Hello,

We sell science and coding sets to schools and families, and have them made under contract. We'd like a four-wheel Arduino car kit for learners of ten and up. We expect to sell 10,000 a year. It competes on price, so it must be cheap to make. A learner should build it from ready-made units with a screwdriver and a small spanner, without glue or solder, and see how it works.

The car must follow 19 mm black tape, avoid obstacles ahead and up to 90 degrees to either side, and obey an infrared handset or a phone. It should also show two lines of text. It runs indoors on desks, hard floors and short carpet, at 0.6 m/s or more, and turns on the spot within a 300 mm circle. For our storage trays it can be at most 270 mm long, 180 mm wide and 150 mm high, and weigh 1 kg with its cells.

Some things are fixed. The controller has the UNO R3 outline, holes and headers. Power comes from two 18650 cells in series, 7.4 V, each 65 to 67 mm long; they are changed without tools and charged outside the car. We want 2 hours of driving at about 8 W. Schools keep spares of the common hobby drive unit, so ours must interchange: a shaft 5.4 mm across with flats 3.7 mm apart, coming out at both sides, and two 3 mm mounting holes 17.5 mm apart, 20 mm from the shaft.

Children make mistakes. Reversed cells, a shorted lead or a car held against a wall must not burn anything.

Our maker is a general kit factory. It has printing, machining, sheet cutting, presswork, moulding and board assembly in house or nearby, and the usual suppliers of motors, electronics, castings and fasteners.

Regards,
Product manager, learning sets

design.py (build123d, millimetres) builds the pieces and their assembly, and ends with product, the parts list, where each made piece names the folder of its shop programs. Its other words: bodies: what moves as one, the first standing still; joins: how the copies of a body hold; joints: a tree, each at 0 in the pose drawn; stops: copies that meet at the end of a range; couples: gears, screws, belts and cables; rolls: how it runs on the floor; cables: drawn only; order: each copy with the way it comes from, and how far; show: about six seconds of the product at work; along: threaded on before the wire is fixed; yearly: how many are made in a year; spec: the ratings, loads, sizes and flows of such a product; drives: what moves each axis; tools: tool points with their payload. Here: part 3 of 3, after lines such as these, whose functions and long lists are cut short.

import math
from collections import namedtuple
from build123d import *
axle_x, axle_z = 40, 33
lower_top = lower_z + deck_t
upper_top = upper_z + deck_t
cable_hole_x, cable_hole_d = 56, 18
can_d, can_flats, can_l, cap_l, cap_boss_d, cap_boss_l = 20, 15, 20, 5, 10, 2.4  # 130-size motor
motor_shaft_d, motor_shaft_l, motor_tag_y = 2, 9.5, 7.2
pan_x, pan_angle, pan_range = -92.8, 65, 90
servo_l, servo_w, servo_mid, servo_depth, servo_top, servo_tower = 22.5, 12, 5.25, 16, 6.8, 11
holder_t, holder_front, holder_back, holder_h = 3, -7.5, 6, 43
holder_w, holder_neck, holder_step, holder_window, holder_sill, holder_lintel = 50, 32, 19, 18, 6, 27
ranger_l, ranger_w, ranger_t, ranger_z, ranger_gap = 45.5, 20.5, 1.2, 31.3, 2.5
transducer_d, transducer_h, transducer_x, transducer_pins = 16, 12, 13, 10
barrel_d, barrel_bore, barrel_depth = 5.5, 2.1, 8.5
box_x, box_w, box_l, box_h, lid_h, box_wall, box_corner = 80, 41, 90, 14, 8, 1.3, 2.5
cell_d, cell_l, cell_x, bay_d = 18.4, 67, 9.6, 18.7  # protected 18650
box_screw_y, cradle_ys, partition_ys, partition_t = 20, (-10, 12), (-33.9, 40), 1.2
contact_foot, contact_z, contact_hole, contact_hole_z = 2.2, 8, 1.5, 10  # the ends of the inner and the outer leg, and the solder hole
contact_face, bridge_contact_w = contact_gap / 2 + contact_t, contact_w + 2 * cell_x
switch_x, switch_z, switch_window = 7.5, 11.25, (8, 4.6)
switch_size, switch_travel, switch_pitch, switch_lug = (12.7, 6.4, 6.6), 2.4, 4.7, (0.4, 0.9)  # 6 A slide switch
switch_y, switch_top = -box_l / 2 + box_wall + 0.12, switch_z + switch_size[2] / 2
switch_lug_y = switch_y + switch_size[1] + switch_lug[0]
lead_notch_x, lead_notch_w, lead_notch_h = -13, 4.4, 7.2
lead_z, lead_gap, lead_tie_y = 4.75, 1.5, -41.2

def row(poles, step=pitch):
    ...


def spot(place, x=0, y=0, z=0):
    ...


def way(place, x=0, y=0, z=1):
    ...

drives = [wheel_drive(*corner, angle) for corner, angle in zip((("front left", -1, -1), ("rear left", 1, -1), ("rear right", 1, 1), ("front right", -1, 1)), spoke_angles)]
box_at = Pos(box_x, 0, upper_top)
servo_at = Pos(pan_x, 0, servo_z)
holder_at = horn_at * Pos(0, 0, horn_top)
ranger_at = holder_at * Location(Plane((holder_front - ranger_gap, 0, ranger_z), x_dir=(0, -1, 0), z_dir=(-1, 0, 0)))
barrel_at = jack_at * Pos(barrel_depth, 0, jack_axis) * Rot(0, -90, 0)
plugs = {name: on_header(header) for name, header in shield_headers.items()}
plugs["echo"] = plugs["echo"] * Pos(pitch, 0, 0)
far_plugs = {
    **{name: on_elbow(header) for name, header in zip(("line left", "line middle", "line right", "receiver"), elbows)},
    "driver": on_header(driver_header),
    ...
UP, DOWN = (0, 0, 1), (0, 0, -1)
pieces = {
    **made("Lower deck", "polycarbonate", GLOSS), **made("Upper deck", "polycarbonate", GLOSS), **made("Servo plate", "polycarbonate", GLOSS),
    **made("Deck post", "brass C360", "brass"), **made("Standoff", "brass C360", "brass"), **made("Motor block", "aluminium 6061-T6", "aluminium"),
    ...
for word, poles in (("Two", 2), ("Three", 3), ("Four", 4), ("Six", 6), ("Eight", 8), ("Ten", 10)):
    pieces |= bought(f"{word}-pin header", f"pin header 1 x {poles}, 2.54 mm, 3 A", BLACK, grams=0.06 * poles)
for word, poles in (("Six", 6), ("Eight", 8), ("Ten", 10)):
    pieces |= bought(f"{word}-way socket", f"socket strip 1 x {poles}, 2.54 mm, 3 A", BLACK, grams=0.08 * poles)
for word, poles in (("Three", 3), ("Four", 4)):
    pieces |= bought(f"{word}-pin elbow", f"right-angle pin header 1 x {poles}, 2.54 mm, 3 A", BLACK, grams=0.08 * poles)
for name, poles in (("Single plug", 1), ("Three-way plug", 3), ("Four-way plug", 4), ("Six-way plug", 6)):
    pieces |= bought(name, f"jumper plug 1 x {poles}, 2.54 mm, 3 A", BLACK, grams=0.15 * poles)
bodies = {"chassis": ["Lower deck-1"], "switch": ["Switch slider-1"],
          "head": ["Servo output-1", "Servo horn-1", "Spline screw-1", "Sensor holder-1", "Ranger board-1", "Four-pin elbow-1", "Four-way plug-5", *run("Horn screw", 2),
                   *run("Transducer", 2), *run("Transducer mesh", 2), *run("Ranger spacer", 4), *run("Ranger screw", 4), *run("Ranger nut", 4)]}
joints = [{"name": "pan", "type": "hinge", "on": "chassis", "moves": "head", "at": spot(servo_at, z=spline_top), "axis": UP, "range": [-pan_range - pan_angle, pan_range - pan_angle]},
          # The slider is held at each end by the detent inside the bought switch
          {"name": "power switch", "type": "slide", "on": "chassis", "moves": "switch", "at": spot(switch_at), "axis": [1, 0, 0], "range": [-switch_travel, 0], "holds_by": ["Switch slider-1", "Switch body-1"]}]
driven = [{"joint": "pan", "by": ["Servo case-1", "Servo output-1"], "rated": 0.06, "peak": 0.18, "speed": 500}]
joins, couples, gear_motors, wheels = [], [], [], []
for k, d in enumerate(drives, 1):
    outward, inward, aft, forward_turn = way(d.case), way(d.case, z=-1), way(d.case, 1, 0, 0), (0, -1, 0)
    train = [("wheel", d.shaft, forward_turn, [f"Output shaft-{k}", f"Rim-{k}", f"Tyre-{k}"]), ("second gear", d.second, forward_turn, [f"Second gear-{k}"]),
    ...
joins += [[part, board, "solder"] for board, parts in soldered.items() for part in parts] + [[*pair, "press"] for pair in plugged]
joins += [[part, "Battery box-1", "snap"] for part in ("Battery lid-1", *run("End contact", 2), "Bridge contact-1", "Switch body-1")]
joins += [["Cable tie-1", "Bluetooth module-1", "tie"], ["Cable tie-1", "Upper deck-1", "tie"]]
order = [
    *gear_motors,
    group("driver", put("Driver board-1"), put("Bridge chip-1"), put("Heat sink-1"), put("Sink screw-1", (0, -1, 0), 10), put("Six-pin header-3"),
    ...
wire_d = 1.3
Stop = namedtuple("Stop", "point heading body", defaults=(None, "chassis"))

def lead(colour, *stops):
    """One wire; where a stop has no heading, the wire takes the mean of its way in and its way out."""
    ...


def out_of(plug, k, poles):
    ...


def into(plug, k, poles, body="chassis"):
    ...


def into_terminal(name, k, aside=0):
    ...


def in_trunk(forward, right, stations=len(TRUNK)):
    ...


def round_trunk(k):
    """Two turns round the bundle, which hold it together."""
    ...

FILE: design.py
def signal_wires():
    wires = []
    for k, colour in enumerate(("green", "blue", "violet", "grey", "white", "black")[::-1]):
        end = into(far_plugs["driver"], k, 6)
        x, y, z = end.point
        wires.append(lead(colour, out_of(plugs["driver"], k, 6), *in_trunk(2, k - 2.5), (-50, 1.6 * k - 7, 50), (-25, 1.5 * k - 10, 52),
                          Stop((x - 5, y + 2.5, z + 5.5), (1, -0.5, 0)), end))
    colours = iter(("grey", "violet", "blue", "green", "yellow", "orange", "red", "brown", "black"))
    for m, name in enumerate(("line left", "line middle", "line right")):
        for k in range(3):
            end, n = into(far_plugs[name], k, 3), 3 * m + k
            x, y, z = end.point
            wires.append(lead(next(colours), out_of(plugs[name], k, 3), *in_trunk(1 - n % 5, n // 5 - 2), Stop((1 - cable_hole_x + 1.3 * (k - 1), 0.4 * y, lower_top + 1), (0.15, 0.01 * y, -1)),
                              Stop((x + 4.8, 0.85 * y, z + 4.6), (0, 0.05 * y, -1)), end))
    for k, colour in enumerate(("brown", "red", "orange")):
        y = (k - 1) * wire_d
        wires.append(lead(colour, out_of(plugs["servo"], k, 3), *in_trunk(-k, 0.5), (-60, 9 + y, 48), (-72, 6 + y, 43), Stop((-98.8, y, 44), (-1, 0, 0)),
                          Stop((-103.5, y, 48.8), UP), Stop(spot(servo_at, servo_mid - servo_l / 2, y, 2.5 - servo_depth), (1, 0, 0))))
    ends = into_terminal("supply", 2)  # the servo's 5 V come from the driver
    wires.append(lead("red", out_of(plugs["servo supply"], 0, 1), *in_trunk(-3, -1), (-44, -12, 54), (-25, -26, 47), Stop((-12, -35, 39), (1, -0.2, -0.3)), Stop((ends[0].point.X, -28, 36.2), (0, 1, 0)), *ends))
    for k, colour in enumerate(("white", "grey", "black")):
        wires.append(lead(colour, out_of(plugs["receiver"], k, 3), (-29, -6.5 - 0.5 * k, 123 - k), *round_trunk(k), (-42.5 + k, -8 - k, 103), (-48.5, -21 - 1.4 * k, 88 + k), (-51, -33 - 2 * k, 77),
                          into(far_plugs["receiver"], k, 3)))
    for k, (colour, start) in enumerate((("brown", out_of(plugs["trigger"], 0, 3)), ("red", out_of(plugs["echo"], 0, 1)), ("yellow", out_of(plugs["trigger"], 2, 3)), ("orange", out_of(plugs["trigger"], 1, 3)))):
        step, x = 1.4 * k, row(4)[k]
        wires.append(lead(colour, start, *in_trunk(1 - k, -3, 4), (-54 + step, -11, 96), (-53 + step, -21 - 0.3 * step, 80), (-60, -23 - step, 70), (-70, -19 - 0.5 * step, 73 + 0.5 * step),
                          Stop(spot(holder_at, 2.5 + step, -19, holder_t + 0.5), way(holder_at, 0.2, 1, 0.7), "head"),
                          Stop(spot(holder_at, 3.8 + step, -8.5, holder_sill), way(holder_at, 0, 1, 0), "head"), Stop(spot(holder_at, -0.8, x, holder_sill - 0.3), way(holder_at, -1, 0, 0), "head"),
                          into(far_plugs["ranger"], 3 - k, 4, "head")))
    for k, colour in enumerate(("yellow", "green", "blue", "violet")):
        step, end = 1.4 * k, into(far_plugs["radio"], k, 4)
        x, y, z = end.point
        wires.append(lead(colour, out_of(plugs["radio"], (1, 0, 2, 3)[k], 4), (-13 + step, 20, 120), *in_trunk(1 - k, 2, 4), (-52, 16, 104 - step), (-56, 36, 96 - step), (-50, 48, 77 - step),
                          Stop((x + 0.5, 46, z + 4.2 - step), (1, 0, -0.2)), Stop((x + 9.5 - step, (y + 46) / 2, z + 2.1 - step / 2), (0, -1, -0.2)), end))
        end = into(far_plugs["display"], 3 - k, 4)
        loop = (end.point.X - 14.7) / 2
        wires.append(lead(colour, out_of(plugs["display"], k, 4), (-4, 17 + step, 115), (12, 28 + step, 114), (29, 39 + step, 97), (27, 43 + step, 79), (19, 45 + step, 72 - step), Stop((14.7, 37, 72 - step), (0, -1, 0)),
                          Stop((14.7, -52, 72 - step), (0, -1, 0)), Stop((14.7 + loop, -52 - loop, 70.5 - step / 2), (1, 0, 0)), Stop((end.point.X, -52, end.point.Z), (0, 1, 0)), end))
    return wires

def motor_wires():
    """Both motors of a side share a channel and have red on the same tag, so that they pull the same way. Those at the far end are wired under the driver."""
    wires = []
    for d in drives:
        name = "left" if d.side < 0 else "right"
        for k, colour in enumerate(("red", "black")):
            tag = spot(d.motor, can_flats / 2 + 3, (2 * k - 1) * d.side * motor_tag_y, -can_l - 1.5)
            near, y = d.end == d.side, d.side * (13 + 1.5 * k)
            ends = into_terminal(name, k, 0.65 if near else -0.65)
            under = [] if near else [Stop((d.end * 28, y - 4 * d.side, 25), (-d.end, 0, 0)), Stop((-d.end * 25, y - 4 * d.side, 25), (-d.end, 0, 0)), Stop((-d.end * 31, (y - 4 * d.side + 2 * ends[0].point.Y) / 3, 30.5), (0, -0.4 * d.side, 1))]
            wires.append(lead(colour, Stop(tag, (0, -d.side, 0)), (d.end * 80, y + 3 * d.side, (tag.Z + axle_z) / 2), Stop((d.end * 50, y, axle_z), (-d.end, 0, 0)), *under, *ends))
    return wires


def battery_wires():
    tab_y, mouth, over_switch = partition_ys[0] - contact_face, -box_l / 2, switch_top + wire_d / 2 + 0.1
    inside = lambda point, heading: Stop(spot(box_at, *point), heading)
    wires = []
    for pair in range(2):
        for k, colour in enumerate(("red", "black")):
            x, z, step = lead_notch_x + lead_gap * (0.5 - k), lead_z + lead_gap * (pair - 0.5), 1.4 * k
            if k == 0:
                y = switch_lug_y - 0.8 - wire_d * pair
                start = [inside((switch_x, switch_lug_y, over_switch), (-0.3, -1, 0)), inside((2, y, over_switch), (-1, 0, 0)), inside((-3.5 - pair, y + 0.6, 10.5), (-0.3, 0.4, -1)), inside((-8.5, tab_y - 1.2, z + 0.4), (-1, 0, -0.2))]
            else:
                start = [inside((-cell_x, tab_y, contact_hole_z), (-0.6, -0.1, -0.75))]
            leave = [inside((x, lead_tie_y + 0.8, z), (0, -1, 0)), inside((x, mouth - 0.5, z), (0, -1, 0)), Stop((61.5, -52 + step, upper_top + z), (-1, 0, 0)), Stop((55.5 + step, -44, upper_top + z + 0.5), (0, 1, 0))]
            if pair == 0:
                rest = [(53, -30 + step, 66), Stop((35, -27 + step, 65.2), (-1, 0, 0)), Stop((19, -27 + step, 65.2), (-1, 0, 0)), Stop((12.9 - step, -35, 68), (0, -1, 0.2)), (11.5 - step, -54, 67.5), (7 - step, -68, 69.5),
                        Stop((4 - step, -74.3, 76.5), UP), Stop(spot(barrel_at, 0, 0.7 - step, barrel_depth + 32), way(barrel_at, z=-1))]
            else:
                ends = into_terminal("supply", k)
                rest = [(55.5 + step, -16, 70), Stop((cable_hole_x + step - 1, -4, upper_top - 1), DOWN), (50, -8 + step, 52), (26, -27 + step, 49), (ends[0].point.X + 4, -32, 44), (ends[0].point.X + 0.5, -28.5, 37.5), *ends]
            wires.append(lead(colour, *start, *leave, *rest))
    return wires


product = {
    "name": "Four-wheel Arduino",
    "yearly": 10000,
    "pieces": pieces,
    "bodies": bodies,
    "joins": joins,
    "joints": joints,
    "couples": couples,
    "stops": [{"joint": "power switch", "at": at, "between": ["Switch slider-1", "Switch body-1"]} for at in (-switch_travel, 0)],
    "drives": driven,
    "tools": [{"on": "Ranger board-1", "at": spot(ranger_at, z=ranger_t + transducer_h), "payload_kg": 0}],
    "rolls": {"along": [-1, 0, 0], "wheels": [[f"{d.name} wheel", f"Tyre-{k}"] for k, d in enumerate(drives, 1)]},
    # Rails: VBAT, two protected 18650 cells in series, 7.4 V, 1.1 A running and 4.2 A for the seconds that everything stalls; the slide switch, the only stop,
    #   and a 4 A slow fuse against short circuits are in the box.
    #   VBAT to the driver's supply terminal (red, black), behind a transistor that blocks reversed cells: L298N, and a 7805 for its logic and the servo (red).
    #   VBAT to the controller's jack (red, black), behind a diode: AMS1117 on cooling copper, +5 V 0.2 A, through the shield to the sensors, display and Bluetooth.
    # Left motors: OUT1, OUT2; right motors: OUT3, OUT4; each 0.2 A running, in parallel pairs, braked by shorting. Six wires from D3 to D8 command them.
    #   Each channel is chopped at the bridge's 2 A, and its resettable fuse, which holds 0.75 A, clears a lasting stall.
    # Pan servo: A2, three wires, 0.6 A stalled; its own potentiometer closes the loop. Ranger: A0, A1, four wires, with a slack loop for the pan.
    # Line modules: D11, D10, D9, three wires each. Infrared receiver: D12, three wires. Display: A4, A5, four wires. Bluetooth: D0, D1, four wires.
    "cables": signal_wires() + motor_wires() + battery_wires(),
    "order": order,
    "show": [{"move": {"pan": -pan_angle}, "seconds": 0.6}, {"move": {"roll": 260}, "seconds": 1.8}, {"move": {"pan": -pan_range - pan_angle}, "seconds": 0.7},
             {"move": {"pan": pan_range - pan_angle}, "seconds": 1}, {"move": {"pan": -pan_angle}, "seconds": 0.6}, {"move": {"roll": 0, "pan": 0}, "seconds": 1.6}],
    "spec": {"grams": 825, "size": [238, 156, 127], "volts": 7.4, "watts": 8, "run_hours": 2},
}
